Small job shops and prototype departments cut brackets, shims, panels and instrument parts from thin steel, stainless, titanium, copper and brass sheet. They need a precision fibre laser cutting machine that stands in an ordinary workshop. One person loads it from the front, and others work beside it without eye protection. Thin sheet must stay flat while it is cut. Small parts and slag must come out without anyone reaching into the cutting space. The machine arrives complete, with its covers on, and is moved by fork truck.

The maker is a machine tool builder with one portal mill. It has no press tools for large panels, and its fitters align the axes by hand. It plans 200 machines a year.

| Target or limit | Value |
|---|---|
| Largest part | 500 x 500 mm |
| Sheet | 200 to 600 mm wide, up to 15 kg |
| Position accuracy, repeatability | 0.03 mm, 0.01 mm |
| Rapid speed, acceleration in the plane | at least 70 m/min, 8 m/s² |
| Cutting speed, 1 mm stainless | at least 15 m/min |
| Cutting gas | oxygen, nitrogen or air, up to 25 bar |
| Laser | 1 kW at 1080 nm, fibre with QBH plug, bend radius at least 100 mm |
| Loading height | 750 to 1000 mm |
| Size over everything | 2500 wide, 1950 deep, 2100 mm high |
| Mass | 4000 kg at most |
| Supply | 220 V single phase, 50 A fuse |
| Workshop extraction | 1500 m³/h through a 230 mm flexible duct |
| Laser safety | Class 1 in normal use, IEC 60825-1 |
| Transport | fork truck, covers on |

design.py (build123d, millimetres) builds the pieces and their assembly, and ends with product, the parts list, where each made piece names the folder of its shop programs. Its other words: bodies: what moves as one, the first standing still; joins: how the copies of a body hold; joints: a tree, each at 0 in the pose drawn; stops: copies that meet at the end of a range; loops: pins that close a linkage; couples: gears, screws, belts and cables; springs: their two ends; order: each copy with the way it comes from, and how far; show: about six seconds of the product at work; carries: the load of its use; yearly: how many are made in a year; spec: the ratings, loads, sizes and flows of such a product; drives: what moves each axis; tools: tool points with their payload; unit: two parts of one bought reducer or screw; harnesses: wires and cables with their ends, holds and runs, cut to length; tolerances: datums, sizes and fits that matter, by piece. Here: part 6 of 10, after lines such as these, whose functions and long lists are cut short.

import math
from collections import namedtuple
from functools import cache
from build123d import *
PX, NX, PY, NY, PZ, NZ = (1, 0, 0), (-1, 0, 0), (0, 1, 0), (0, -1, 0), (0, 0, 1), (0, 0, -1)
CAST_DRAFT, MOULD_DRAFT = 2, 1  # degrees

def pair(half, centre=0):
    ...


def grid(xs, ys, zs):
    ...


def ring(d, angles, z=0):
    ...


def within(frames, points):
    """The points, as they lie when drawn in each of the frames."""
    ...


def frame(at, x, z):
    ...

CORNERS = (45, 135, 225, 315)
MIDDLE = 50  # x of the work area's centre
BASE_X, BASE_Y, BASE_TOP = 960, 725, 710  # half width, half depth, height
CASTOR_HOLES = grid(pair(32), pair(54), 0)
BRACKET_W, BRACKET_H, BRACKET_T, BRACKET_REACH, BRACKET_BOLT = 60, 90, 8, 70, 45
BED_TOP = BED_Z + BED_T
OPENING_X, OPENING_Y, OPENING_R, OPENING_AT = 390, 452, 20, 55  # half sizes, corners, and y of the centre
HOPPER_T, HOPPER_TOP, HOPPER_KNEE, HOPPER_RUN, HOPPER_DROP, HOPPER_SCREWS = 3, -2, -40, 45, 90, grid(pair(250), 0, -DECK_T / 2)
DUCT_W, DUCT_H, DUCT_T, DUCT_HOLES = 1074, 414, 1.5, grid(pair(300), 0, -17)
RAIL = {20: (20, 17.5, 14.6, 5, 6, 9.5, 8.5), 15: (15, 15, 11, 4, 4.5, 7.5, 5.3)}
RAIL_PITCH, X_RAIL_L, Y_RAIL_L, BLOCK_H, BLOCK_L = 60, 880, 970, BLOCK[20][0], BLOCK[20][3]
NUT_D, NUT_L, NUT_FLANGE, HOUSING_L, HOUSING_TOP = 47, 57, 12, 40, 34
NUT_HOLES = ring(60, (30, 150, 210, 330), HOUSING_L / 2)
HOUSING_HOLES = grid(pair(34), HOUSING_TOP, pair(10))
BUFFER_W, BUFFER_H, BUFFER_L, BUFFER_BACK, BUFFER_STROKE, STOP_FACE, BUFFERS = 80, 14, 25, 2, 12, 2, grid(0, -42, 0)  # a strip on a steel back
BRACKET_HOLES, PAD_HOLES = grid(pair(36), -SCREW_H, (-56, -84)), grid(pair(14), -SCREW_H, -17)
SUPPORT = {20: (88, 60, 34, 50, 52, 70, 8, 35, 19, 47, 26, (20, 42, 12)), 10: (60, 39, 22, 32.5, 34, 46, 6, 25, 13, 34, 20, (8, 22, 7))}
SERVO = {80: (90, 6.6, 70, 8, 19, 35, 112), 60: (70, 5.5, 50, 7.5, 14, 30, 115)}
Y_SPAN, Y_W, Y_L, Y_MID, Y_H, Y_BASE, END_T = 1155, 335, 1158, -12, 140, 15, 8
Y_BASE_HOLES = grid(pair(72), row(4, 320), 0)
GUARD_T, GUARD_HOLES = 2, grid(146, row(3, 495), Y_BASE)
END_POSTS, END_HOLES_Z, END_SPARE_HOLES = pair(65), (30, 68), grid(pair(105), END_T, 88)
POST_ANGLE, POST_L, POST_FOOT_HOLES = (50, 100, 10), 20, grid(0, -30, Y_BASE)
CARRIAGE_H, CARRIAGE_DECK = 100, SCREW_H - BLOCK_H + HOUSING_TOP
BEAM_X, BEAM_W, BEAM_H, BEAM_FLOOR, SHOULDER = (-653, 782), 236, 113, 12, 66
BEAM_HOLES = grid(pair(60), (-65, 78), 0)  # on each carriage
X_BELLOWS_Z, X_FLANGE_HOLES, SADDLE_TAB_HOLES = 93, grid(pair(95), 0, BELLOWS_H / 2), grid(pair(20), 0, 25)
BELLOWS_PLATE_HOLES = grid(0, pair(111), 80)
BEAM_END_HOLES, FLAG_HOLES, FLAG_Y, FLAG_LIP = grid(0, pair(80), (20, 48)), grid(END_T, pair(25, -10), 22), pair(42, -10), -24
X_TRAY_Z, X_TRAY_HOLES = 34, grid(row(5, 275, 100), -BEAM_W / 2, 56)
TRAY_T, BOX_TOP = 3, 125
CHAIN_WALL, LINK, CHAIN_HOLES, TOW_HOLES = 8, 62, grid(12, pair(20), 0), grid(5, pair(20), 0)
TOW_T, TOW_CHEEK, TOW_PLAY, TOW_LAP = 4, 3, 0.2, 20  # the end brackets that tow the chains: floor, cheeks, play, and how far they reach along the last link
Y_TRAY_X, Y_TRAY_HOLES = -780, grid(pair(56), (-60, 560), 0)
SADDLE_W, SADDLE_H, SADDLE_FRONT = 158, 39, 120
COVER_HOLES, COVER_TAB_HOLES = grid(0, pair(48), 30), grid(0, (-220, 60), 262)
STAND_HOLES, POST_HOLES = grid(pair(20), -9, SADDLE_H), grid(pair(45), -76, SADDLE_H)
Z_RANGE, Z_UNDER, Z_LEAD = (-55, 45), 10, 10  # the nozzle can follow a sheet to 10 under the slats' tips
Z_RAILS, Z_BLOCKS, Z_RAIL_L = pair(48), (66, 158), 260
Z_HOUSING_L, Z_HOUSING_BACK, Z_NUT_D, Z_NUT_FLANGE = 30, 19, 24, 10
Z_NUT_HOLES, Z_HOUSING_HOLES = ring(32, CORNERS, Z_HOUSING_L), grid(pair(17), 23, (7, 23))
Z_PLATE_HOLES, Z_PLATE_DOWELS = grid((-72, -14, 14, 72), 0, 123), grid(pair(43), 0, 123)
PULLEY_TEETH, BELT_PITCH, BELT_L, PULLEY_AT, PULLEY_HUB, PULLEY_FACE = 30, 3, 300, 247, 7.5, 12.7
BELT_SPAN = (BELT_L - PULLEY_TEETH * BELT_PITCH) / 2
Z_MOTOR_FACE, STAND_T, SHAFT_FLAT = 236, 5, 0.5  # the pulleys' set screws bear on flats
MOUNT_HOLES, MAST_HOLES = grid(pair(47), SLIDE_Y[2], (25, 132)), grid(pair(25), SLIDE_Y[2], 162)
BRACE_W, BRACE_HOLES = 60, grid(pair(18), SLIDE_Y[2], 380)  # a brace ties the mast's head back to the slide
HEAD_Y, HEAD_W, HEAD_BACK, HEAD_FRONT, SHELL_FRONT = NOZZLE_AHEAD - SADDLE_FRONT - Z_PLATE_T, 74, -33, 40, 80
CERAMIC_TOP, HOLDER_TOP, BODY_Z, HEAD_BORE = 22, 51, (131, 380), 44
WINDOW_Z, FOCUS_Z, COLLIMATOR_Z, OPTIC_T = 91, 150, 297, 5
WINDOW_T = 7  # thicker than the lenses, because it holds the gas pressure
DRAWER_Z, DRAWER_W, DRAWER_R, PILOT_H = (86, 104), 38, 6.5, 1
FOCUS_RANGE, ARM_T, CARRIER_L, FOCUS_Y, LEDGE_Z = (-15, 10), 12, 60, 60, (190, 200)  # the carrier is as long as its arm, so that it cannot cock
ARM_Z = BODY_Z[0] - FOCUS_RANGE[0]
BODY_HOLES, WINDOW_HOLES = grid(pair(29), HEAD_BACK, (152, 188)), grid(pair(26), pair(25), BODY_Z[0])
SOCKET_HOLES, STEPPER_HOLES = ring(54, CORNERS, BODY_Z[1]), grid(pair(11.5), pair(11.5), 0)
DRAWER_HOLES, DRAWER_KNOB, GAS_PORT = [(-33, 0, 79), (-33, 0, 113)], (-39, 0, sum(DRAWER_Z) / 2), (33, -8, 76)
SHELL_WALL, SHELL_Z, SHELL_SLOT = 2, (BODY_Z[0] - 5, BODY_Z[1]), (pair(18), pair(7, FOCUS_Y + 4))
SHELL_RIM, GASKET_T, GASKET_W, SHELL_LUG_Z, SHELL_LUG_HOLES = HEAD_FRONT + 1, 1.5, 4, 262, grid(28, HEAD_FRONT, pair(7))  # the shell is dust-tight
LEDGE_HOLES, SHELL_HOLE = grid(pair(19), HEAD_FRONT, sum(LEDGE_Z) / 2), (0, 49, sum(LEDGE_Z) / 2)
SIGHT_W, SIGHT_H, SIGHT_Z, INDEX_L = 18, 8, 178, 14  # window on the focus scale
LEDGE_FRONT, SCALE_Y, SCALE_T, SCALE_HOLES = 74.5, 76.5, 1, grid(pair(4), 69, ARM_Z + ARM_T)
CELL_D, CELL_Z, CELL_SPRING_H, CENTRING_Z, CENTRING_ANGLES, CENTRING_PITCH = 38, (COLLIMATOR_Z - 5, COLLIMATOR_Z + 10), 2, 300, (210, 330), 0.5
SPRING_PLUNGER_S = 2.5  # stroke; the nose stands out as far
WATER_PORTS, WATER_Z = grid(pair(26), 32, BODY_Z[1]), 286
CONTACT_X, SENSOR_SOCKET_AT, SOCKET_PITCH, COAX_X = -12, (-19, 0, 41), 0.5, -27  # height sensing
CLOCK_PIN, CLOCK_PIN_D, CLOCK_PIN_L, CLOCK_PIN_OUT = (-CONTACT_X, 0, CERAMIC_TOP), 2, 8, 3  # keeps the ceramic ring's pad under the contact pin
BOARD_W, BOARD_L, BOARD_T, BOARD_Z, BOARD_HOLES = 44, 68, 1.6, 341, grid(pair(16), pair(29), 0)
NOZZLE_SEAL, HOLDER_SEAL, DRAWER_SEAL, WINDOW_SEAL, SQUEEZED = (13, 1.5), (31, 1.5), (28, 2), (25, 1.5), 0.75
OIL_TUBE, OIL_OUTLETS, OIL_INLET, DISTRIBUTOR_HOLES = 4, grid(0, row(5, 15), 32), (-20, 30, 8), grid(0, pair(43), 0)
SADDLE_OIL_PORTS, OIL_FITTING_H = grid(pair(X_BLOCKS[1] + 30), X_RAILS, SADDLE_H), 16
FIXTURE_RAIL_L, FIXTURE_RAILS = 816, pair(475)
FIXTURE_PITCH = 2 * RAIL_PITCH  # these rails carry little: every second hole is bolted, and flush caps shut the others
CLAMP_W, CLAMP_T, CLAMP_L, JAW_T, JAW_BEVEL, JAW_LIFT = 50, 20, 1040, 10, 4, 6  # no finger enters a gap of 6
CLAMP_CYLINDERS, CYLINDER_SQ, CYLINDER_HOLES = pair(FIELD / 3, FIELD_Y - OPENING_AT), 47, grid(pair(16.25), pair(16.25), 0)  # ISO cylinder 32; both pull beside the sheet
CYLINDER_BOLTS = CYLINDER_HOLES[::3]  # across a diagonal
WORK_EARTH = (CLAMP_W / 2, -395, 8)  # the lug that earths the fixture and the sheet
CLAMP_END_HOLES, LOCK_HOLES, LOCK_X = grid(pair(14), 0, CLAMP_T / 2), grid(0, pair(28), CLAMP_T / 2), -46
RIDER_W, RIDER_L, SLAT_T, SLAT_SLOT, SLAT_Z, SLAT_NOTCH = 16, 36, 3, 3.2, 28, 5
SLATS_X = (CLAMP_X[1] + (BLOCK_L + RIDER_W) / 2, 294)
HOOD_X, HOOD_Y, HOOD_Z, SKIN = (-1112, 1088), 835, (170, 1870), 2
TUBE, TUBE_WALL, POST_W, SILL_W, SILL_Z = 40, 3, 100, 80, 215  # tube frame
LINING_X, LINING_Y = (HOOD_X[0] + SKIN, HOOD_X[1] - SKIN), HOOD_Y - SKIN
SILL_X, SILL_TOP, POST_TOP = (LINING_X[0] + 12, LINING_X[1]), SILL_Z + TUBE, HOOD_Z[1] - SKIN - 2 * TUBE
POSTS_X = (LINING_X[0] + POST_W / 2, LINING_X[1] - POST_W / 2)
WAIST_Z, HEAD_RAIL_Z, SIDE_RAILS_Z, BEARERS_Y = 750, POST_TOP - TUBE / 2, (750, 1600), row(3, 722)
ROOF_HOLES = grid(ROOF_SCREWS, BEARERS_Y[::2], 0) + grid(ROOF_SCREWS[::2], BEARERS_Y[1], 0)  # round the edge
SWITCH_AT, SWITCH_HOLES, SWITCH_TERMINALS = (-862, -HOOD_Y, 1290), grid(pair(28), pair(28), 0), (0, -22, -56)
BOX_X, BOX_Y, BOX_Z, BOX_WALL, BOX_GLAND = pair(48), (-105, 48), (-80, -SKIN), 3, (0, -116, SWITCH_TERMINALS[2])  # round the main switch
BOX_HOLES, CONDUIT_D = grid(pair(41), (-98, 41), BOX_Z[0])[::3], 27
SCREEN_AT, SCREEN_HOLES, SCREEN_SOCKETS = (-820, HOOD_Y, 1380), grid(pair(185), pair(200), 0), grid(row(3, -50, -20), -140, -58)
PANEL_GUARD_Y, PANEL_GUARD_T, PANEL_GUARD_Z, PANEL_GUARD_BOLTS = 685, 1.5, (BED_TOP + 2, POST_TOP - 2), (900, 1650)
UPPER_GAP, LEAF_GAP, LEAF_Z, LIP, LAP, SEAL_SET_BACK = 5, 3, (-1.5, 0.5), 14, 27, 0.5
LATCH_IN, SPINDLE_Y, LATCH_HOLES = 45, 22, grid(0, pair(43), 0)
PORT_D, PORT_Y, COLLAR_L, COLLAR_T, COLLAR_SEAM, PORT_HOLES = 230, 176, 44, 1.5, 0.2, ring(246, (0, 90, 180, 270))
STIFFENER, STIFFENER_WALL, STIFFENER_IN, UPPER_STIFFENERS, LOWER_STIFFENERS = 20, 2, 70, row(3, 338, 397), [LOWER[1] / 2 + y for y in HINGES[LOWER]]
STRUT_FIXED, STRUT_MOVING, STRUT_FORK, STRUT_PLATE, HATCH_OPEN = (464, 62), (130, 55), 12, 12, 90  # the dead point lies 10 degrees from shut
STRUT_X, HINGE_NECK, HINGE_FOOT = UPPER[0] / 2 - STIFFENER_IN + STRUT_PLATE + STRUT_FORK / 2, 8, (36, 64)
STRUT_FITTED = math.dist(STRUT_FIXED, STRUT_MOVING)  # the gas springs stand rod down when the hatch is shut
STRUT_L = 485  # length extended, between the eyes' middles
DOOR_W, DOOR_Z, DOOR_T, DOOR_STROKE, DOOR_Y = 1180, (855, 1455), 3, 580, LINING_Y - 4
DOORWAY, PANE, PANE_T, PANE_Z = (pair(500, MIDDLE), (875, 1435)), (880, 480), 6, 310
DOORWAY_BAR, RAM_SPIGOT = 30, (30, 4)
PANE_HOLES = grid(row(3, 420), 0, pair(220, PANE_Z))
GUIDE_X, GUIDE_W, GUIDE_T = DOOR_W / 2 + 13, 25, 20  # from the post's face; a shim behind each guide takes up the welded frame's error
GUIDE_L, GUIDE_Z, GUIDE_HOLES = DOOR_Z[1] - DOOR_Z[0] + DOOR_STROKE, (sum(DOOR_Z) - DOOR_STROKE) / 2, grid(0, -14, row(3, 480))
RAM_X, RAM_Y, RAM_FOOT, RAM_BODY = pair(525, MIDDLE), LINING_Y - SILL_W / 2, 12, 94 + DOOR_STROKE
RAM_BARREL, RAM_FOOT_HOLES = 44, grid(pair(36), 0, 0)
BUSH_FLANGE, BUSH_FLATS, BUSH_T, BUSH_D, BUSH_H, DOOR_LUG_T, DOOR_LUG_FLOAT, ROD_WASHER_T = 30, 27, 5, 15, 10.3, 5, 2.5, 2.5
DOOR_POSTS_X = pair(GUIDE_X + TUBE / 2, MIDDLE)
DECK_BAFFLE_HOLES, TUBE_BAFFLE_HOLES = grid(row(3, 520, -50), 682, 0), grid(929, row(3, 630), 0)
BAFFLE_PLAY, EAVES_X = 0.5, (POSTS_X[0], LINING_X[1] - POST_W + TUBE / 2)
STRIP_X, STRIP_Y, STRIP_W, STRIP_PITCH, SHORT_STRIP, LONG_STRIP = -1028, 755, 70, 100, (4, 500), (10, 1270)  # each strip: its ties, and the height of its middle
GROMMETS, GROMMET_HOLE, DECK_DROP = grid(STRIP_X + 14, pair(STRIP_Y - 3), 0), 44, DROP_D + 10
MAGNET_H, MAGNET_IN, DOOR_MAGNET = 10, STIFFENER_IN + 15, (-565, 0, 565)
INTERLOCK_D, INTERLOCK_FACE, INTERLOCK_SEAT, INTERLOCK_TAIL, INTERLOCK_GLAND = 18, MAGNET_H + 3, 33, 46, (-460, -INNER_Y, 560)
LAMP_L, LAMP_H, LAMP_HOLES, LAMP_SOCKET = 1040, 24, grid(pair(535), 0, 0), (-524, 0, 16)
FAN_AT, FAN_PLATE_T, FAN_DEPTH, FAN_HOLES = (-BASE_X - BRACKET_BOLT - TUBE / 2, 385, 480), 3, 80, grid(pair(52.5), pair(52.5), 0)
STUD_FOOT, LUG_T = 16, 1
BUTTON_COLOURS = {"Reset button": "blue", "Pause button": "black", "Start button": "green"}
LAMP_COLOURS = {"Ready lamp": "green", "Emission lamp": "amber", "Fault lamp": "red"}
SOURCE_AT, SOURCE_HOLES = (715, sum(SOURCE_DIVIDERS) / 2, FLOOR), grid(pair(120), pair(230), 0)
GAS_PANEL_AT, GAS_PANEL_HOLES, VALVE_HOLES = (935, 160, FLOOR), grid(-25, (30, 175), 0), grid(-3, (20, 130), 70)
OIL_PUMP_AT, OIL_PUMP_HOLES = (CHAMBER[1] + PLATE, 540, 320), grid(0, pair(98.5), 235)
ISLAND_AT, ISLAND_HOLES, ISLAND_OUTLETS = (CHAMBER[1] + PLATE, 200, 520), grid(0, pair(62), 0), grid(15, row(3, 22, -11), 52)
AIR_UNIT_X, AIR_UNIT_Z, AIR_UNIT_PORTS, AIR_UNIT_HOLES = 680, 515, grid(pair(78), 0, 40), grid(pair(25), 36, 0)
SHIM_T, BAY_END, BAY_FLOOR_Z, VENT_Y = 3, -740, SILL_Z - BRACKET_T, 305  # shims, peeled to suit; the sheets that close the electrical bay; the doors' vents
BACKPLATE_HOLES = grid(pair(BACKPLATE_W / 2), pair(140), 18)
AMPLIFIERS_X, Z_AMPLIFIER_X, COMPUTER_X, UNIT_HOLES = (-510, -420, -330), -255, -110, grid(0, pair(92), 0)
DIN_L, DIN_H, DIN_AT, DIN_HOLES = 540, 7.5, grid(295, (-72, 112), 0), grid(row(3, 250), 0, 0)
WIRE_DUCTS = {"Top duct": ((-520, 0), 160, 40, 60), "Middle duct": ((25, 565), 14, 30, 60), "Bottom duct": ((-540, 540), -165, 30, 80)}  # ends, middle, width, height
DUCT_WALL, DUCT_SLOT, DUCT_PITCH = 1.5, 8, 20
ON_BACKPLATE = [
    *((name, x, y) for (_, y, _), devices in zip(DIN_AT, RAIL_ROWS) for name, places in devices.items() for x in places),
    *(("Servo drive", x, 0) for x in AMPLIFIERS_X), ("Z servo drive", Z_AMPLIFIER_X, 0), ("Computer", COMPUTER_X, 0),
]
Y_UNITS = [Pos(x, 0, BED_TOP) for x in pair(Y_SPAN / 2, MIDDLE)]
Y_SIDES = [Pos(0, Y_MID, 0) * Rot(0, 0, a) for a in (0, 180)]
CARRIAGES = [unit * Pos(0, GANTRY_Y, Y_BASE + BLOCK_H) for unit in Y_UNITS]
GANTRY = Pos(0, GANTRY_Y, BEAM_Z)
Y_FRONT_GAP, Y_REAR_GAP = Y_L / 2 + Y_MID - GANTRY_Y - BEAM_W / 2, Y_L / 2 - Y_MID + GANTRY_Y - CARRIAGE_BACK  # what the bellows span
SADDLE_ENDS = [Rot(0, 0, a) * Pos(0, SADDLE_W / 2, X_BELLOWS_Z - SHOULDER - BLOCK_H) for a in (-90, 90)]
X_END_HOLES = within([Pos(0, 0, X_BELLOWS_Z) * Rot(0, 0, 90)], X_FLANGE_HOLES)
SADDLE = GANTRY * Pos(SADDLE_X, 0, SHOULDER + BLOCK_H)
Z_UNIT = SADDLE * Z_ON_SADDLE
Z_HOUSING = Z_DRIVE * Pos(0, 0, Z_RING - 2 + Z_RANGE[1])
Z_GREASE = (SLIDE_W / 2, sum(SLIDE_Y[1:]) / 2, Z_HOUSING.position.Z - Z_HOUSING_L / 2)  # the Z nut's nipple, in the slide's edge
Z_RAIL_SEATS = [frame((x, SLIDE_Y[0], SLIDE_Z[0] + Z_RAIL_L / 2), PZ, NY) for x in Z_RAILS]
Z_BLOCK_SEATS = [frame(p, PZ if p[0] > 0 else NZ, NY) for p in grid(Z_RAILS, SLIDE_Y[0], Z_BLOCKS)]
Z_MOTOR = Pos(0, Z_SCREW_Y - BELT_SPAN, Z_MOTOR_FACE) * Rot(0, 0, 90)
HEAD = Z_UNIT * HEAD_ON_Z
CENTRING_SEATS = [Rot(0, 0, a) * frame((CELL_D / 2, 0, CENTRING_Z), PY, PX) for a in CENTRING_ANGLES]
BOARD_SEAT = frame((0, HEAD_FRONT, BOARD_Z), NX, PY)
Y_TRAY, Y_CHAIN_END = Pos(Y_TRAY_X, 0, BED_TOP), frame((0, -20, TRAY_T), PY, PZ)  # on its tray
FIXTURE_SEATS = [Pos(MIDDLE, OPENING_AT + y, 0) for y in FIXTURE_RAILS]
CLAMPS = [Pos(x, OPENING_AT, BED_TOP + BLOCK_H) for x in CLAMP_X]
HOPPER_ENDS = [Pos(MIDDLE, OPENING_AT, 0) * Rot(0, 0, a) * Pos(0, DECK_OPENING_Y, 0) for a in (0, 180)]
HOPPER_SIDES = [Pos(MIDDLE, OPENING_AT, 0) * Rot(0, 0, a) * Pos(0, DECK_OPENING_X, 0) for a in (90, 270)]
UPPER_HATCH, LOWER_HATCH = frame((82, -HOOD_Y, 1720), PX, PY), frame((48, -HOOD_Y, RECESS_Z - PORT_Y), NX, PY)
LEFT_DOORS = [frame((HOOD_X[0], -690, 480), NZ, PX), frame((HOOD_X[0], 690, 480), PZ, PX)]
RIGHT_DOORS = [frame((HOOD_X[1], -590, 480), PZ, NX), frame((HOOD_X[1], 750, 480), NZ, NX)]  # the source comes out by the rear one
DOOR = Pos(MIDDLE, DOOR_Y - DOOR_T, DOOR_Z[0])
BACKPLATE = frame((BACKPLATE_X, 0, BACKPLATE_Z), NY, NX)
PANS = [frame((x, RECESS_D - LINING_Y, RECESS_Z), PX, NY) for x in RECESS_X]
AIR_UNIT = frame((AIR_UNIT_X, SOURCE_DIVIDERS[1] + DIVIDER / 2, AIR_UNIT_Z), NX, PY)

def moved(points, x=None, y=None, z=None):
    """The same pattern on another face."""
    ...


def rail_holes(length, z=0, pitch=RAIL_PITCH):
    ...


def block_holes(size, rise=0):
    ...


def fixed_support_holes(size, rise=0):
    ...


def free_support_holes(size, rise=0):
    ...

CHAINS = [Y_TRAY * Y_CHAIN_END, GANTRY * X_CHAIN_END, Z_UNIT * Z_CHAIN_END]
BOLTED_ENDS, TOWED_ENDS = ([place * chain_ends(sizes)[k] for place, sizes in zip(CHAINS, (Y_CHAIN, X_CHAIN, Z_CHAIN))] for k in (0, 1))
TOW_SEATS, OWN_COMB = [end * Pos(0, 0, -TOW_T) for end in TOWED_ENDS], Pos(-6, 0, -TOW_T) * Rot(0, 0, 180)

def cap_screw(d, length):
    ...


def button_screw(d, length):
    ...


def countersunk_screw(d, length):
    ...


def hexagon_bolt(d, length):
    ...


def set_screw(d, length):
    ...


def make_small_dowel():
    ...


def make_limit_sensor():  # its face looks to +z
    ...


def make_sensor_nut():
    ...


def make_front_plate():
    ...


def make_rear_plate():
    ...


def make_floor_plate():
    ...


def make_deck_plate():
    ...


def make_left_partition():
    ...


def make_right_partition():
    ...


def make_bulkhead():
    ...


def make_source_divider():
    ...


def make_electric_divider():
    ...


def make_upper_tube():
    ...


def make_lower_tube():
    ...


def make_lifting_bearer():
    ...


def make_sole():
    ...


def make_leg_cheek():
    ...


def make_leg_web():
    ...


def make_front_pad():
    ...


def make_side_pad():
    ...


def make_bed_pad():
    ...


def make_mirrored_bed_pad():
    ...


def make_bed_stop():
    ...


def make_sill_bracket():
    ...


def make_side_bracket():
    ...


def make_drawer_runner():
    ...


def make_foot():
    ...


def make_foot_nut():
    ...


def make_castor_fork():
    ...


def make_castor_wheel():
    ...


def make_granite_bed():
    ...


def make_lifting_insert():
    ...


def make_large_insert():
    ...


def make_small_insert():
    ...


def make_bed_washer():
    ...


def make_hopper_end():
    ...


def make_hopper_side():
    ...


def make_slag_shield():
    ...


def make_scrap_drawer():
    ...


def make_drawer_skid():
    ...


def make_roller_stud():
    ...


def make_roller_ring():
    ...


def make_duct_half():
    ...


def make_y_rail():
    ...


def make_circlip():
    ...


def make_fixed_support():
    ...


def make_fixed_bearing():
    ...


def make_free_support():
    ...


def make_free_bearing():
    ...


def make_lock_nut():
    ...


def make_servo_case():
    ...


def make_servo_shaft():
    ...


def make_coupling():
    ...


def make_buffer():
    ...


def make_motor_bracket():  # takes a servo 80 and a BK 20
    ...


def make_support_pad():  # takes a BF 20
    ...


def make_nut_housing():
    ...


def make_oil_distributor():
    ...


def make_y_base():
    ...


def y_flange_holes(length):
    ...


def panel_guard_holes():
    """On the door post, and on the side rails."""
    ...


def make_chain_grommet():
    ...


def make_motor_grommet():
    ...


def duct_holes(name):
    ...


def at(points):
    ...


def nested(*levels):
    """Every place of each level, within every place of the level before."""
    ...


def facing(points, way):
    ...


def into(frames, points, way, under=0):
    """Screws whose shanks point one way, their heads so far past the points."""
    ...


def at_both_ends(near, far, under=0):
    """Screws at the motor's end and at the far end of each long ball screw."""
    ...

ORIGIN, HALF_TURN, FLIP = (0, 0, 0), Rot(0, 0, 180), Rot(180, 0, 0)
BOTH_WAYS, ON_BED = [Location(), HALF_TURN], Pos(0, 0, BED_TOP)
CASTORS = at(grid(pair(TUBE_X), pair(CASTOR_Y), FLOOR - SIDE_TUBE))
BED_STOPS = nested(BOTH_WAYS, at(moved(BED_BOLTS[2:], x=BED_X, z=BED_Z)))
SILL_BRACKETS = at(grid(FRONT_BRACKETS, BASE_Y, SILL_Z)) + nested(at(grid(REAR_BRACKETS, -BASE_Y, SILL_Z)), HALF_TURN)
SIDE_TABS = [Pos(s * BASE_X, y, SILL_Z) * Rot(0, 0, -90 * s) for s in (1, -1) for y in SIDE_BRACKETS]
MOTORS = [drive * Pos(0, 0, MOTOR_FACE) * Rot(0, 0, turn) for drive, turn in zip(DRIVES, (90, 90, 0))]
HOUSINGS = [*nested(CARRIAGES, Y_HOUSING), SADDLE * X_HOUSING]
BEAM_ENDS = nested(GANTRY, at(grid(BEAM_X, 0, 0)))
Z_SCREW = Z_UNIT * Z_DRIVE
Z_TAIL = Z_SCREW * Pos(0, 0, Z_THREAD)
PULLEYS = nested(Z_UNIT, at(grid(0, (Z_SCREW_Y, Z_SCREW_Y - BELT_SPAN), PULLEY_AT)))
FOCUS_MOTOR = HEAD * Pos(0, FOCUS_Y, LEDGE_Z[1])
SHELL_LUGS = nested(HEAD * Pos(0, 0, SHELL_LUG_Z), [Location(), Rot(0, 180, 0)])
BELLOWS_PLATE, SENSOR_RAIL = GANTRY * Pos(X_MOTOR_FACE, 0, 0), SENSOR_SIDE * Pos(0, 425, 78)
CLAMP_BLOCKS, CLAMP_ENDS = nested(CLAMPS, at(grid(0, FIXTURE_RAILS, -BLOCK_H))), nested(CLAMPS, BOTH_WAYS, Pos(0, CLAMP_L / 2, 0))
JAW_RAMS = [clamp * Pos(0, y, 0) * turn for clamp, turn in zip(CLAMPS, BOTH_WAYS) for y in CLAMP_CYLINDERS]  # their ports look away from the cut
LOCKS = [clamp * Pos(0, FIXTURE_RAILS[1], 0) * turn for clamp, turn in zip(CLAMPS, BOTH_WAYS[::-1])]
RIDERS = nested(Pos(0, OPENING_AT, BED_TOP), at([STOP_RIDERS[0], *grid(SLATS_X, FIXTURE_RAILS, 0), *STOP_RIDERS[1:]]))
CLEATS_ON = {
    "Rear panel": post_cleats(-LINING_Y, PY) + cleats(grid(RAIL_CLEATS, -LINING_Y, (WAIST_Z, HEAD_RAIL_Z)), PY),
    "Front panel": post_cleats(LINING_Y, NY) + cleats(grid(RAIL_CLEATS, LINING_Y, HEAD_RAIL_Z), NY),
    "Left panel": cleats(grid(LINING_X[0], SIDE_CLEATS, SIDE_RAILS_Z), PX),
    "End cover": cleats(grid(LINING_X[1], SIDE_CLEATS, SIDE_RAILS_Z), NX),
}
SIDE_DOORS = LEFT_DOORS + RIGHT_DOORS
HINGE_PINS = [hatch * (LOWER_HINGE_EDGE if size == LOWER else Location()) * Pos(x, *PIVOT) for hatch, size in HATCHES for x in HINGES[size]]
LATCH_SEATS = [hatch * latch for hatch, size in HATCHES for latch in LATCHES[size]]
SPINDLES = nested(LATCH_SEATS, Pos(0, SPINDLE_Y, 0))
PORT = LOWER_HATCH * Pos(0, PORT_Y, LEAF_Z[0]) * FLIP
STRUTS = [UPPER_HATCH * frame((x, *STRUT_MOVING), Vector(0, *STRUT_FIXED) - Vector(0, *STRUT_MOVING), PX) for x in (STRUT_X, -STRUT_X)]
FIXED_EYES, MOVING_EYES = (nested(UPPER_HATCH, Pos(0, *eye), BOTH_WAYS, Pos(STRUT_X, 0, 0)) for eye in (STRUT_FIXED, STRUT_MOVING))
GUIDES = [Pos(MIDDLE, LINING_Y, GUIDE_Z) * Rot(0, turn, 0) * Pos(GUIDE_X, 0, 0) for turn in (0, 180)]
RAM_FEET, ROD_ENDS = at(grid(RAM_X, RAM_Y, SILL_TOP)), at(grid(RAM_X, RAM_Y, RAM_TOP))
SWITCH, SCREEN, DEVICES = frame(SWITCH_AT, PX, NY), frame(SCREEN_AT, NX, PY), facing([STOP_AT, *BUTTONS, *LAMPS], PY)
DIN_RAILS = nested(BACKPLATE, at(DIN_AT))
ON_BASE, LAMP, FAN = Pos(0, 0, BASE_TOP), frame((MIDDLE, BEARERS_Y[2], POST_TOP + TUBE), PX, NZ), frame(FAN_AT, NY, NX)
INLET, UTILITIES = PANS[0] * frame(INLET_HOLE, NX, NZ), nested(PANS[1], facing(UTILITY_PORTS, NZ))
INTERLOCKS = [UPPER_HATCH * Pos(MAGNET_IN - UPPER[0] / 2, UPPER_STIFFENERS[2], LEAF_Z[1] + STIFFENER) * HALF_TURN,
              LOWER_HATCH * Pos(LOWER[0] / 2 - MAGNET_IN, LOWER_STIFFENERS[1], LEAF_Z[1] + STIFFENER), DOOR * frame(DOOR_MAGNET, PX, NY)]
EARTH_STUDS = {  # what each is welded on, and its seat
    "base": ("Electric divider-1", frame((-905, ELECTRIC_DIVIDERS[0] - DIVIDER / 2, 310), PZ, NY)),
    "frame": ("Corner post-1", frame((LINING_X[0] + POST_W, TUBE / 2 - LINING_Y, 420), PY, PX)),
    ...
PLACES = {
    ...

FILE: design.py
    "Oil fitting": nested(SADDLE, at(SADDLE_OIL_PORTS)),
    "Saddle cover": [SADDLE],
    "Saddle cover side": [SADDLE * Pos(-SADDLE_W / 2, 0, 0)],
    "Z motor stand": [SADDLE],
    "Chain post": [SADDLE],
    "Z chain": CHAINS[2:],
    "Z plate": [Z_UNIT],
    "Z block": nested(Z_UNIT, Z_BLOCK_SEATS),
    "Z rail": nested(Z_UNIT, Z_RAIL_SEATS),
    "Z fixed support": [Z_SCREW],
    "Z fixed bearing": [Z_SCREW],
    "Z free support": [Z_TAIL],
    "Z free bearing": [Z_TAIL],
    "Z circlip": [Z_TAIL * Pos(0, 0, SUPPORT[10][-1][2])],
    "Z lock nut": [Z_SCREW * Pos(0, 0, -SUPPORT[10][9]) * FLIP],
    "Z screw": [Z_SCREW],
    "Z nut": [Z_UNIT * Z_HOUSING],
    "Z nut housing": [Z_UNIT * Z_HOUSING],
    "Z buffer": [Z_SCREW * Pos(0, 0, -2), Z_UNIT * Z_HOUSING * Pos(0, 0, Z_HOUSING_L + Z_NUT_FLANGE - Z_RANGE[0])],
    "Z servo case": [Z_UNIT * Z_MOTOR],
    "Z servo shaft": [Z_UNIT * Z_MOTOR],
    "Screw pulley": PULLEYS[:1],
    "Motor pulley": PULLEYS[1:],
    "Z belt": [PULLEYS[0] * Pos(0, -BELT_SPAN / 2, PULLEY_HUB + PULLEY_FACE / 2)],
    "Z slide": [Z_UNIT],
    "Grease nipple": nested(Z_UNIT, facing([Z_GREASE], PX)),
    "Chain mast": [Z_UNIT],
    "Mast brace": [Z_UNIT],
    # Cutting head
    "Head mount": [HEAD],
    "Head body": [HEAD],
    "Head shell": [HEAD],
    "Shell gasket": [HEAD * frame((0, HEAD_FRONT, sum(SHELL_Z) / 2), NX, PY)],
    "Cable seal": [HEAD * Pos(0, SHELL_RIM, SHELL_Z[1] - SHELL_WALL) * Rot(-MOULD_DRAFT, 0, 0)],
    "Shell lug": SHELL_LUGS,
    "Sight glass": [HEAD * frame((0, SHELL_FRONT - SHELL_WALL, SIGHT_Z), NX, PY)],
    "Window housing": [HEAD],
    "Gas block": [HEAD],
    "Window drawer": [HEAD],
    "Drawer knob": nested(HEAD, facing([DRAWER_KNOB], NX)),
    "Window seal": [HEAD * Pos(0, 0, WINDOW_Z - SQUEEZED * WINDOW_SEAL[1] / 2)],
    "Drawer seal": [HEAD * Pos(0, 0, DRAWER_Z[0] - SQUEEZED * DRAWER_SEAL[1] / 2)],
    "Protective window": [HEAD * Pos(0, 0, WINDOW_Z)],
    "Focus lens": [HEAD * Pos(0, 0, FOCUS_Z)],
    "Collimator lens": [HEAD * Pos(0, 0, COLLIMATOR_Z + OPTIC_T) * FLIP],  # its flat side looks to the fibre
    "Lens ring": nested(HEAD, at(grid(0, 0, (WINDOW_Z + WINDOW_T - OPTIC_T, COLLIMATOR_Z, FOCUS_Z))), Pos(0, 0, OPTIC_T)),
    "Lens carrier": [HEAD],
    "Focus scale": [HEAD],
    "Focus plate": [HEAD],
    "Focus motor": [FOCUS_MOTOR],
    "Focus screw": [FOCUS_MOTOR],
    "Focus nut": [HEAD * Pos(0, FOCUS_Y, ARM_Z)],
    "Collimator cell": [HEAD],
    "Cell spring": [HEAD * Pos(0, 0, CELL_Z[1])],
    "Centring screw": nested(HEAD, CENTRING_SEATS),
    "Spring plunger body": [HEAD * frame((0, (CELL_D + SPRING_PLUNGER_S) / 2, CENTRING_Z), PX, NY)],
    "Spring plunger pin": [HEAD * frame((0, CELL_D / 2 + SPRING_PLUNGER_S, CENTRING_Z), PX, NY)],
    "Collimator barrel": [HEAD],
    "Water fitting": nested(HEAD, at(WATER_PORTS)),
    "Water plug": nested(HEAD, facing(moved(WATER_PORTS[:1], x=-HEAD_W / 2, z=WATER_Z), NX)),
    "Fibre socket": [HEAD * Pos(0, 0, BODY_Z[1] + 6)],
    "Fibre plug": [HEAD * Pos(0, 0, BODY_Z[1] + 6)],
    "Nozzle holder": [HEAD],
    "Holder seal": [HEAD * Pos(0, 0, HOLDER_TOP + SQUEEZED * HOLDER_SEAL[1] / 2)],
    "Nozzle seal": [HEAD * Pos(0, 0, CERAMIC_TOP + SQUEEZED * NOZZLE_SEAL[1] / 2)],
    "Contact pin": [HEAD * Pos(CONTACT_X, 0, CERAMIC_TOP)],
    "Clocking pin": [HEAD * Pos(CLOCK_PIN) * Pos(0, 0, -CLOCK_PIN_OUT)],
    "Sensor socket": [HEAD * frame(SENSOR_SOCKET_AT, PY, NX)],
    "Amplifier board": [HEAD * BOARD_SEAT],
    "Ceramic ring": [HEAD],
    "Ring nut": [HEAD],
    "Nozzle": [HEAD],
    "Gas fitting": [HEAD * frame(GAS_PORT, PZ, PX)],
    # Sheet fixture
    "Fixture rail": nested(ON_BED, FIXTURE_SEATS),
    "Fixture block": CLAMP_BLOCKS,
    "Clamp beam": CLAMPS,
    "Clamp end": CLAMP_ENDS,
    "Clamp jaw": nested(CLAMPS, Pos(0, 0, CLAMP_T + JAW_LIFT)),
    "Clamp cylinder": JAW_RAMS,
    "Clamp rod": JAW_RAMS,
    "Lock lug": LOCKS,
    "Lock screw": nested(LOCKS, Pos(LOCK_X, 0, RAIL[20][1] - BLOCK_H)),
    "Rail rider": RIDERS,
    "Slat": at(grid(SLATS_X, OPENING_AT, BED_TOP + SLAT_Z)),
    # Hood
    "Rear sill": [Pos(0, -RAM_Y, SILL_Z + TUBE / 2)],
    "Front sill": [Pos(0, RAM_Y, SILL_Z + TUBE / 2)],
    "Side sill": at(grid(pair(BASE_X + BRACKET_BOLT), 0, SILL_Z + TUBE / 2)),
    "Corner post": [Pos(x, y, 0) * turn for y in pair(LINING_Y - TUBE / 2) for x, turn in zip(POSTS_X, BOTH_WAYS)],
    "Long rail": at([*grid(0, TUBE / 2 - LINING_Y, (WAIST_Z, HEAD_RAIL_Z)), (0, LINING_Y - TUBE / 2, HEAD_RAIL_Z)]),
    "Side rail": at(grid((LINING_X[0] + TUBE / 2, LINING_X[1] - TUBE / 2), 0, SIDE_RAILS_Z)),
    "Eaves rail": at(grid(EAVES_X, 0, POST_TOP + TUBE / 2)),
    "Roof bearer": at(grid(0, BEARERS_Y, POST_TOP + 1.5 * TUBE)),
    "Roof baffle": [Pos(EAVES_X[1] - TUBE / 2, 0, POST_TOP)],
    "Door post": at(grid(DOOR_POSTS_X, LINING_Y - TUBE / 2, 0)),
    "Short cable strip": [frame((STRIP_X, s * STRIP_Y, SHORT_STRIP[1]), (0, 0, -s), PX) for s in (-1, 1)],
    "Long cable strip": [frame((STRIP_X, s * STRIP_Y, LONG_STRIP[1]), (0, 0, -s), PX) for s in (-1, 1)],
    "Fan plate": [FAN],
    "Panel guard": [Location()],
    "Left baffle": [ON_BASE * HALF_TURN],
    "Right baffle": [ON_BASE],
    "Rear baffle": [ON_BASE],
    "Front baffle": [ON_BASE],
    "Grommet": [ON_BASE * Pos(GROMMETS[0])],
    "Front grommet": [ON_BASE * Pos(GROMMETS[1])],
    "Rear panel": [Pos(0, -HOOD_Y, 0)],
    "Front panel": [Pos(0, HOOD_Y, 0)],
    "Roof panel": [Pos(0, 0, HOOD_Z[1])],
    "Left panel": [Pos(HOOD_X[0], 0, 0)],
    "End cover": [Pos(HOOD_X[1], 0, 0)],
    "Rear cheek": [Pos(HOOD_X[1], -HOOD_Y, 0)],
    "Front cheek": [Pos(HOOD_X[1], HOOD_Y, 0)],
    "Panel cleat": [place for places in CLEATS_ON.values() for place in places],
    "Power pan": PANS[:1],
    "Utility pan": PANS[1:],
    # Hatches
    "Upper hatch": [UPPER_HATCH],
    "Upper rebate": [UPPER_HATCH],
    "Upper seal": [UPPER_HATCH],
    "Upper stiffener": nested(UPPER_HATCH, at(grid(0, UPPER_STIFFENERS, LEAF_Z[1] + STIFFENER / 2))),
    "Slot strip": [UPPER_HATCH * Pos(0, 0, LEAF_Z[1])],
    "Lower hatch": [LOWER_HATCH],
    "Lower rebate": [LOWER_HATCH],
    "Lower seal": [LOWER_HATCH],
    "Lower stiffener": nested(LOWER_HATCH, at(grid(0, LOWER_STIFFENERS, LEAF_Z[1] + STIFFENER / 2))),
    "Exhaust collar": [PORT],
    "Collar flange": [PORT],
    "Side door": SIDE_DOORS,
    "Side rebate": SIDE_DOORS,
    "Side seal": SIDE_DOORS,
    "Side stiffener": nested(SIDE_DOORS, at(grid(0, (75, 550), LEAF_Z[1] + STIFFENER / 2))),
    "Hinge bracket": HINGE_PINS,
    "Hinge arm": HINGE_PINS,
    "Latch case": LATCH_SEATS,
    "Latch handle": SPINDLES,
    "Latch cam": SPINDLES,
    "Strut tube": STRUTS,
    "Strut rod": nested(STRUTS, Pos(STRUT_FITTED - STRUT_L, 0, 0)),
    "Strut bracket": nested(UPPER_HATCH, at(grid(pair(STRUT_X + (STRUT_FORK + STRUT_PLATE) / 2)[::-1], *STRUT_FIXED))),
    "Strut lug": nested(UPPER_HATCH, at(grid(pair(STRUT_X - (STRUT_FORK + STRUT_PLATE) / 2)[::-1], *STRUT_MOVING))),
    "Strut pin": nested(FIXED_EYES, frame((STRUT_FORK / 2, 0, 0), PY, NX)) + nested(MOVING_EYES, frame((-STRUT_FORK / 2, 0, 0), PY, PX)),
    # Loading door
    "Door leaf": [DOOR],
    "Window pane": [DOOR],
    "Window frame": [DOOR * Pos(0, -PANE_T, 0)],
    "Pane nut": nested(DOOR, facing(PANE_HOLES, NY), Pos(0, 0, PANE_T + SKIN)),
    "Door lug": nested(ROD_ENDS, Pos(0, 0, BUSH_T)),
    "Door guide": GUIDES,
    "Guide shim": GUIDES,
    "Doorway bar": at(grid(MIDDLE, HOOD_Y + DOORWAY_BAR / 2, (DOORWAY[1][0] - DOORWAY_BAR / 2, DOORWAY[1][1] + DOORWAY_BAR / 2))),
    "Door cylinder": nested(RAM_FEET, Pos(0, 0, RAM_FOOT)),
    "Door rod": nested(RAM_FEET, Pos(0, 0, RAM_FOOT)),
    "Rod bush": ROD_ENDS,
    "Rod washer": nested(ROD_ENDS, Pos(0, 0, BUSH_H)),
    "Rod nut": nested(ROD_ENDS, Pos(0, 0, BUSH_H + ROD_WASHER_T)),
    "Cylinder foot": RAM_FEET,
    # Interlocks
    "Hatch switch bracket": INTERLOCKS[:2],
    "Door switch bracket": INTERLOCKS[2:],
    "Interlock magnet": INTERLOCKS,
    "Interlock switch": INTERLOCKS,
    "Interlock nut": nested(INTERLOCKS, Pos(0, 0, INTERLOCK_SEAT + TRAY_T)),
    "Cable gland": facing([INTERLOCK_GLAND], PY),
    # Controls and services
    "Main switch": [SWITCH],
    "Switch knob": [SWITCH],
    "Switch box": [SWITCH],
    "Switch lid": [SWITCH],
    "Touch screen": [SCREEN],
    "Stop collar": DEVICES[:1],
    "Stop button": [DEVICES[0] * Pos(0, 0, 1)],
    **{name: [place] for name, place in zip(BUTTON_COLOURS | LAMP_COLOURS, DEVICES[1:])},
    "Device nut": nested(DEVICES, Pos(0, 0, -SKIN), FLIP),
    "Machine lamp": [LAMP],
    "Lamp cover": [LAMP],
    "Filter fan": [FAN * Pos(0, 0, FAN_PLATE_T)],
    "Filter mat": [FAN * Pos(0, 0, FAN_PLATE_T)],
    "Vent filter": nested([LEFT_DOORS[0], *RIGHT_DOORS], Pos(0, VENT_Y, LEAF_Z[1])),
    "Fan seal": [FAN * Pos(0, 0, FAN_PLATE_T + FAN_DEPTH)],
    "Laser source": [Pos(SOURCE_AT)],
    "Gas panel": [Pos(GAS_PANEL_AT)],
    "Gas valves": [Pos(GAS_PANEL_AT)],
    "Oil pump": [Pos(OIL_PUMP_AT)],
    "Valve island": [Pos(ISLAND_AT)],
    "Air service unit": [AIR_UNIT],
    "Water port": UTILITIES[1:2],
    "Return port": UTILITIES[2:3],
    "Flow switch": UTILITIES[2:3],
    "Source port": UTILITIES[::4],
    "Gas port": [UTILITIES[k] for k in (5, 7, 3)],  # oxygen, nitrogen, air
    "Network ring": UTILITIES[6:7],
    "Network socket": UTILITIES[6:7],
    "Inlet ring": [INLET],
    "Mains inlet": [INLET],
    "Earth stud": [seat for _, seat in EARTH_STUDS.values()],
    "Earth nut": [seat * Pos(0, 0, STUD_FOOT + LUG_T) for _, seat in EARTH_STUDS.values()],
    "Backplate": [BACKPLATE],
    "Backplate shim": nested(BACKPLATE, BOTH_WAYS, facing(BACKPLATE_HOLES[2:], PX)),
    "Bay floor": [Pos(0, 0, BAY_FLOOR_Z)],
    "Bay wall": nested(Pos(BAY_END - SKIN / 2, 0, 0), BOTH_WAYS[::-1]),
    "Din rail": DIN_RAILS,
    **{name + part: [BACKPLATE] for name in WIRE_DUCTS for part in ("", " lid")},
    **{name: [BACKPLATE * Pos(x, y, 0) for unit, x, y in ON_BACKPLATE if unit == name] for name, _, _ in ON_BACKPLATE},
}

CAP, BUTTON, SUNK, HEXAGON, GRUB = "ISO4762", "ISO7380", "ISO10642", "ISO4017", "ISO4026"
SCREW_FORMS = {CAP: cap_screw, BUTTON: button_screw, SUNK: countersunk_screw, HEXAGON: hexagon_bolt, GRUB: set_screw}
# The screws of the axes, the head and the jaws are set with medium threadlocker.
SCREWS = {  # standard, thread, length, places
    "Castor bolt": (CAP, 8, 16, into(CASTORS, CASTOR_HOLES, PZ, -8)),
    "Hopper bolt": (BUTTON, 6, 12, into(nested(ON_BASE, HOPPER_ENDS + HOPPER_SIDES), HOPPER_SCREWS, PY, -HOPPER_T)),
    "Duct and lamp bolt": (BUTTON, 5, 10, into(PLACES["Duct half"], DUCT_HOLES, PY, -DUCT_T) + into(LAMP, LAMP_HOLES, NZ, -3)),
    "Bed bolt": (CAP, 16, 110, into(PLACES["Bed washer"], [ORIGIN], NZ, -6)),
    "Jack bolt": (HEXAGON, 12, 40, into(BED_STOPS, [(40, 0, 35)], NX)),
    "Bracket bolt": (CAP, 6, 20, at_both_ends(BRACKET_HOLES, PAD_HOLES, -9)),
    "Support bolt": (CAP, 8, 60, at_both_ends(fixed_support_holes(20, 50), free_support_holes(20, 50))),

    "Servo bolt": (CAP, 6, 16, into(MOTORS, ring(SERVO[80][0], CORNERS), PZ, -SERVO[80][3])),
    "Buffer bolt": (CAP, 4, 10, into(PLACES["Buffer"], [(0, 0, BUFFER_BACK)], NZ)),
    "Nut bolt": (CAP, 6, 25, into(HOUSINGS, NUT_HOLES, NZ, -NUT_FLANGE)),
    "Housing bolt": (CAP, 6, 30, into(HOUSINGS, HOUSING_HOLES, NY, -18)),
    "Distributor bolt": (CAP, 4, 25, into(PLACES["Oil distributor"], DISTRIBUTOR_HOLES, NZ, -16)),
    "Y base bolt": (CAP, 8, 25, into(Y_UNITS, Y_BASE_HOLES, NZ, -6)),
    "Y rail bolt": (CAP, 5, 20, into(PLACES["Y rail"], rail_holes(Y_RAIL_L, 9), NZ)),
    "Y block bolt": (CAP, 5, 50, into(PLACES["Y block"], block_holes(20, 45), NZ)),
    "Guard bolt": (BUTTON, 5, 10, into(nested(Y_UNITS, Y_SIDES), GUARD_HOLES, NZ, -GUARD_T)),
    "End post bolt": (CAP, 6, 20, into(PLACES["End post"], POST_FOOT_HOLES, NZ, -POST_ANGLE[2])),
    "Carriage tab bolt": (SUNK, 4, 12, into(PLACES["Y front bellows"] + PLACES["Y rear bellows"], y_flange_holes(0)[:2], NY)),
    "Y flange bolt": (SUNK, 4, 12, into(PLACES["Y front bellows"], y_flange_holes(Y_FRONT_GAP)[2:], NY) + into(PLACES["Y rear bellows"], y_flange_holes(Y_REAR_GAP)[2:], NY)),
    "End plate bolt": (CAP, 6, 16, into(PLACES["Y end plate"], grid(END_POSTS, END_T, END_HOLES_Z), NY, 4)),
    "Y tray bolt": (BUTTON, 5, 12, into(Y_TRAY, Y_TRAY_HOLES, NZ, -TRAY_T)),
    "Chain bolt": (BUTTON, 5, 16, into(BOLTED_ENDS, CHAIN_HOLES, NZ, -CHAIN_WALL)),
    "Tow bolt": (SUNK, 5, 8, into(TOW_SEATS, TOW_HOLES, NZ, TOW_PLAY - TOW_T)),
    "Beam bolt": (CAP, 8, 60, into(CARRIAGES, moved(BEAM_HOLES, z=CARRIAGE_H + SHOULDER), NZ, 22)),
    "X rail bolt": (CAP, 5, 20, into(PLACES["X rail"], rail_holes(X_RAIL_L, 9), NZ)),
    "X block bolt": (CAP, 5, 20, into(PLACES["X block"], block_holes(20, 15), NZ)),
    "Beam end bolt": (CAP, 6, 16, into(BEAM_ENDS[1], BEAM_END_HOLES, NX, -4)),
    "Saddle tab bolt": (SUNK, 4, 12, into(nested(SADDLE, SADDLE_ENDS), SADDLE_TAB_HOLES, NY)),
    "X flange bolt": (CAP, 4, 10, into(BEAM_ENDS[1], moved(X_END_HOLES, x=END_T), NX, 4.5) + into(BELLOWS_PLATE, X_END_HOLES + BELLOWS_PLATE_HOLES, PX, -SKIN)),
    "Flag bolt": (BUTTON, 4, 8, into(BEAM_ENDS[1], FLAG_HOLES, NX, -SKIN)),
    "Motor box bolt": (BUTTON, 6, 12, into(BEAM_ENDS[0], BEAM_END_HOLES[2:], PX, -SKIN)),
    "Tray and bracket bolt": (BUTTON, 6, 16, into(GANTRY, X_TRAY_HOLES, PY, -TRAY_T) + into(PLACES["Y chain bracket"], BEAM_END_HOLES[:2], PX, -TRAY_T)),
    "Z plate bolt": (CAP, 6, 20, into(Z_UNIT, Z_PLATE_HOLES, NY, 6.5)),
    "Z block bolt": (CAP, 4, 12, into(PLACES["Z block"], block_holes(15, 7.5), NZ)),
    "Z support bolt": (CAP, 6, 45, into(Z_SCREW, fixed_support_holes(10, 32.5), NY) + into(Z_TAIL, free_support_holes(10, 32.5), NY)),
    "Z servo bolt": (CAP, 5, 12, into(PLACES["Z servo case"], ring(SERVO[60][0], CORNERS), PZ, -SERVO[60][3])),
    "Pulley set screw": (GRUB, 4, 5, into(PULLEYS[0], [(SHAFT_FLAT - 9, 0, PULLEY_HUB / 2)], PX) + into(PULLEYS[1], [(SHAFT_FLAT - 12, 0, PULLEY_HUB / 2)], PX)),
    "Stand and post bolt": (CAP, 6, 16, into(SADDLE, STAND_HOLES, NZ, -STAND_T) + into(SADDLE, POST_HOLES, NZ, -TRAY_T)),
    "Cover bolt": (BUTTON, 4, 10, into(SADDLE, moved(COVER_HOLES, x=SADDLE_W / 2), NX, -SKIN) + into(PLACES["Saddle cover side"], COVER_HOLES + COVER_TAB_HOLES, PX, -SKIN)),
    "Z rail bolt": (CAP, 4, 20, into(PLACES["Z rail"], rail_holes(Z_RAIL_L, 9.7), NZ)),
    "Z nut bolt": (CAP, 4, 20, into(PLACES["Z nut"], Z_NUT_HOLES, NZ, -Z_NUT_FLANGE)),
    "Z housing bolt": (CAP, 5, 16, into(PLACES["Z nut"], Z_HOUSING_HOLES, NY, -6.5)),
    "Mast bolt": (BUTTON, 5, 12, into(Z_UNIT, MAST_HOLES + BRACE_HOLES, NY, -SKIN)),
    "Mount bolt": (CAP, 6, 25, into(Z_UNIT, MOUNT_HOLES, NY, -12)),
    "Body bolt": (CAP, 6, 30, into(HEAD, BODY_HOLES, PY, -18)),
    "Window bolt": (CAP, 4, 70, into(HEAD, WINDOW_HOLES, PZ, -62)),
    "Drawer bolt": (CAP, 3, 12, into(HEAD, DRAWER_HOLES, PX, -6)),
    "Socket bolt": (CAP, 4, 20, into(HEAD, SOCKET_HOLES, NZ, -12)),
    "Stepper bolt": (CAP, 2.5, 14, into(FOCUS_MOTOR, STEPPER_HOLES, PZ, LEDGE_Z[0] - LEDGE_Z[1])),
    "Focus plate bolt": (CAP, 4, 35, into(HEAD, LEDGE_HOLES, NY, -28)),
    "Scale bolt": (CAP, 2.5, 6, into(HEAD, SCALE_HOLES, NZ, -SCALE_T)),
    "Board bolt": (CAP, 3, 6, into(HEAD * BOARD_SEAT, BOARD_HOLES, NZ, -BOARD_T)),
    "Shell bolt": (BUTTON, 3, 8, into(nested(HEAD, at([SHELL_HOLE, *moved([SHELL_HOLE], z=SHELL_LUG_Z)]), BOTH_WAYS), [(HEAD_W / 2, 0, 0)], NX, 0.11)),
    "Shell lug bolt": (CAP, 3, 20, into(SHELL_LUGS, SHELL_LUG_HOLES, NY, -14)),
    "Fixture rail bolt": (CAP, 5, 20, into(PLACES["Fixture rail"], rail_holes(FIXTURE_RAIL_L, 9, FIXTURE_PITCH), NZ)),
    "Fixture block bolt": (CAP, 5, 20, into(CLAMP_BLOCKS, block_holes(20, CLAMP_T), NZ, 5.5)),
    "Clamp cylinder bolt": (CAP, 6, 25, into(JAW_RAMS, moved(CYLINDER_BOLTS, z=CLAMP_T), NZ, 7)),
    "Clamp end bolt": (CAP, 4, 12, into(CLAMP_ENDS, moved(CLAMP_END_HOLES, y=END_T), NY, 4.5)),
    "Jaw bolt": (SUNK, 8, 20, into(PLACES["Clamp jaw"], grid(0, CLAMP_CYLINDERS, JAW_T), NZ)),
    "Lug bolt": (CAP, 5, 20, into(LOCKS, moved(LOCK_HOLES, x=-CLAMP_W / 2), PX, -10)),
    "Earth screw": (BUTTON, 5, 10, into(CLAMPS[0], [WORK_EARTH], NX, -LUG_T)),
    "Rider set screw": (GRUB, 4, 8, into(RIDERS, [(0, 18, 5)], NY)),
    "Sill bolt": (CAP, 8, 16, into(SILL_BRACKETS + SIDE_TABS, [(0, BRACKET_BOLT, TUBE_WALL)], NZ)),
    "Cleat bolt": (BUTTON, 5, 10, into(PLACES["Panel cleat"], [(0, SKIN, TUBE / 2)], NY)),
    "Roof bolt": (BUTTON, 5, 10, into(PLACES["Roof panel"], ROOF_HOLES, NZ)),
    "Pane bolt": (BUTTON, 5, 20, into(DOOR, PANE_HOLES, NY, -DOOR_T)),
    "Collar bolt": (BUTTON, 4, 6, into(PORT, PORT_HOLES, NZ, -SKIN)),
    "Latch bolt": (BUTTON, 4, 6, into(LATCH_SEATS, moved(LATCH_HOLES, z=LEAF_Z[1]), NZ)),
    "Guide bolt": (CAP, 4, 20, into(GUIDES, GUIDE_HOLES, PX, 10 - GUIDE_W)),
    "Cylinder foot bolt": (CAP, 6, 16, into(RAM_FEET, CYLINDER_HOLES, PZ, 6.5) + into(RAM_FEET, RAM_FOOT_HOLES, NZ, -RAM_FOOT)),
    "Switch bolt": (BUTTON, 4, 10, into(SWITCH, SWITCH_HOLES, PZ, -SKIN - BOX_WALL) + into(SWITCH, BOX_HOLES, PZ, -BOX_WALL)),
    "Screen bolt": (BUTTON, 4, 6, into(SCREEN, SCREEN_HOLES, PZ, -SKIN)),
    "Panel guard bolt": (BUTTON, 5, 10, [place for places, way in zip(panel_guard_holes(), (PY, NX)) for place in into(Location(), places, way, -PANEL_GUARD_T)]),
    "Source bolt": (CAP, 6, 16, into(Pos(SOURCE_AT), SOURCE_HOLES, NZ, -3)),
    "Gas panel bolt": (BUTTON, 6, 12, into(Pos(GAS_PANEL_AT), GAS_PANEL_HOLES, NZ, -3)),
    "Valve bolt": (CAP, 5, 12, into(Pos(GAS_PANEL_AT), VALVE_HOLES, NX, -3)),
    "Oil and air unit bolt": (BUTTON, 6, 16, into(Pos(OIL_PUMP_AT), OIL_PUMP_HOLES, NX, -3) + into(Pos(ISLAND_AT), ISLAND_HOLES, NX, -3) + into(AIR_UNIT, AIR_UNIT_HOLES, NZ, -3)),
    "Backplate bolt": (BUTTON, 6, 20, into(nested(BACKPLATE, BOTH_WAYS), BACKPLATE_HOLES[2:], PX, -3)),
    "Unit bolt": (BUTTON, 5, 8, into(PLACES["Servo drive"] + PLACES["Z servo drive"] + PLACES["Computer"], UNIT_HOLES, NZ, -3)),
    "Rail and duct bolt": (BUTTON, 5, 6, into(DIN_RAILS, DIN_HOLES, NZ, -1) + into(BACKPLATE, [place for name in WIRE_DUCTS for place in duct_holes(name)], NZ, -DUCT_WALL)),
    "Baffle bolt": (BUTTON, 5, 10, into(ON_BASE, [(x, s * y, 0) for x, y, _ in DECK_BAFFLE_HOLES for s in (-1, 1)] + within(BOTH_WAYS, TUBE_BAFFLE_HOLES), NZ, -SKIN)),
    "Magnet bolt": (BUTTON, 4, 10, into(INTERLOCKS, [ORIGIN], NZ, 3 - MAGNET_H)),
    "Fan bolt": (BUTTON, 4, 10, into(FAN, FAN_HOLES, PZ)),
}


def copies(name, piece):
    return [place * piece for place in PLACES[name]]


def screws(name):
    standard, d, length, places = SCREWS[name]
    return [place * SCREW_FORMS[standard](d, length) for place in places]


if __name__ == "__main__":
    assembly = Compound(children=[
        *copies("Floor plate", make_floor_plate()),  # Floor plate
        *copies("Deck plate", make_deck_plate()),  # Deck plate
        *copies("Front plate", make_front_plate()),  # Front plate
        *copies("Rear plate", make_rear_plate()),  # Rear plate
        *copies("Left partition", make_left_partition()),  # Left partition
        *copies("Right partition", make_right_partition()),  # Right partition
        *copies("Bulkhead", make_bulkhead()),  # Bulkhead
        *copies("Source divider", make_source_divider()),  # Source divider
        *copies("Electric divider", make_electric_divider()),  # Electric divider
        *copies("Lower tube", make_lower_tube()),  # Lower tube
        *copies("Upper tube", make_upper_tube()),  # Upper tube
        *copies("Lifting bearer", make_lifting_bearer()),  # Lifting bearer
        *copies("Sole", make_sole()),  # Sole
        *copies("Leg cheek", make_leg_cheek()),  # Leg cheek
        *copies("Leg web", make_leg_web()),  # Leg web
        *copies("Front pad", make_front_pad()),  # Front pad
        *copies("Side pad", make_side_pad()),  # Side pad
        *copies("Bed pad", make_bed_pad()),  # Bed pad
        *copies("Mirrored bed pad", make_mirrored_bed_pad()),  # Mirrored bed pad
        *copies("Bed stop", make_bed_stop()),  # Bed stop
        *copies("Sill bracket", make_sill_bracket()),  # Sill bracket
        *copies("Side bracket", make_side_bracket()),  # Side bracket
        *copies("Drawer runner", make_drawer_runner()),  # Drawer runner
        *copies("Foot", make_foot()),  # Foot
        *copies("Foot nut", make_foot_nut()),  # Foot nut
        *copies("Castor fork", make_castor_fork()),  # Castor fork
        *copies("Castor wheel", make_castor_wheel()),  # Castor wheel
        *copies("Hopper end", make_hopper_end()),  # Hopper end
        *copies("Hopper side", make_hopper_side()),  # Hopper side
        *copies("Slag shield", make_slag_shield()),  # Slag shield
        *copies("Scrap drawer", make_scrap_drawer()),  # Scrap drawer
        *copies("Drawer skid", make_drawer_skid()),  # Drawer skid
        *copies("Roller stud", make_roller_stud()),  # Roller stud
        *copies("Roller ring", make_roller_ring()),  # Roller ring
        *copies("Duct half", make_duct_half()),  # Duct half
        *copies("Chain grommet", make_chain_grommet()),  # Chain grommet
        *copies("Motor grommet", make_motor_grommet()),  # Motor grommet
        *copies("Granite bed", make_granite_bed()),  # Granite bed
        *copies("Lifting insert", make_lifting_insert()),  # Lifting insert
        *copies("Large insert", make_large_insert()),  # Large insert
        *copies("Small insert", make_small_insert()),  # Small insert
        *copies("Bed washer", make_bed_washer()),  # Bed washer
        *copies("Motor bracket", make_motor_bracket()),  # Motor bracket
        *copies("Small dowel", make_small_dowel()),  # Small dowel
        *copies("Support pad", make_support_pad()),  # Support pad
        *copies("Buffer", make_buffer()),  # Buffer
        *copies("Fixed support", make_fixed_support()),  # Fixed support
        *copies("Fixed bearing", make_fixed_bearing()),  # Fixed bearing
        *copies("Free support", make_free_support()),  # Free support
        *copies("Free bearing", make_free_bearing()),  # Free bearing
        *copies("Circlip", make_circlip()),  # Circlip
        *copies("Lock nut", make_lock_nut()),  # Lock nut
        *copies("Coupling", make_coupling()),  # Coupling
        *copies("Servo case", make_servo_case()),  # Servo case
        *copies("Servo shaft", make_servo_shaft()),  # Servo shaft
        *copies("Nut housing", make_nut_housing()),  # Nut housing
        *copies("Oil distributor", make_oil_distributor()),  # Oil distributor
        *copies("Limit sensor", make_limit_sensor()),  # Limit sensor
        *copies("Sensor nut", make_sensor_nut()),  # Sensor nut
        *copies("Y base", make_y_base()),  # Y base
        *copies("Y rail", make_y_rail()),  # Y rail
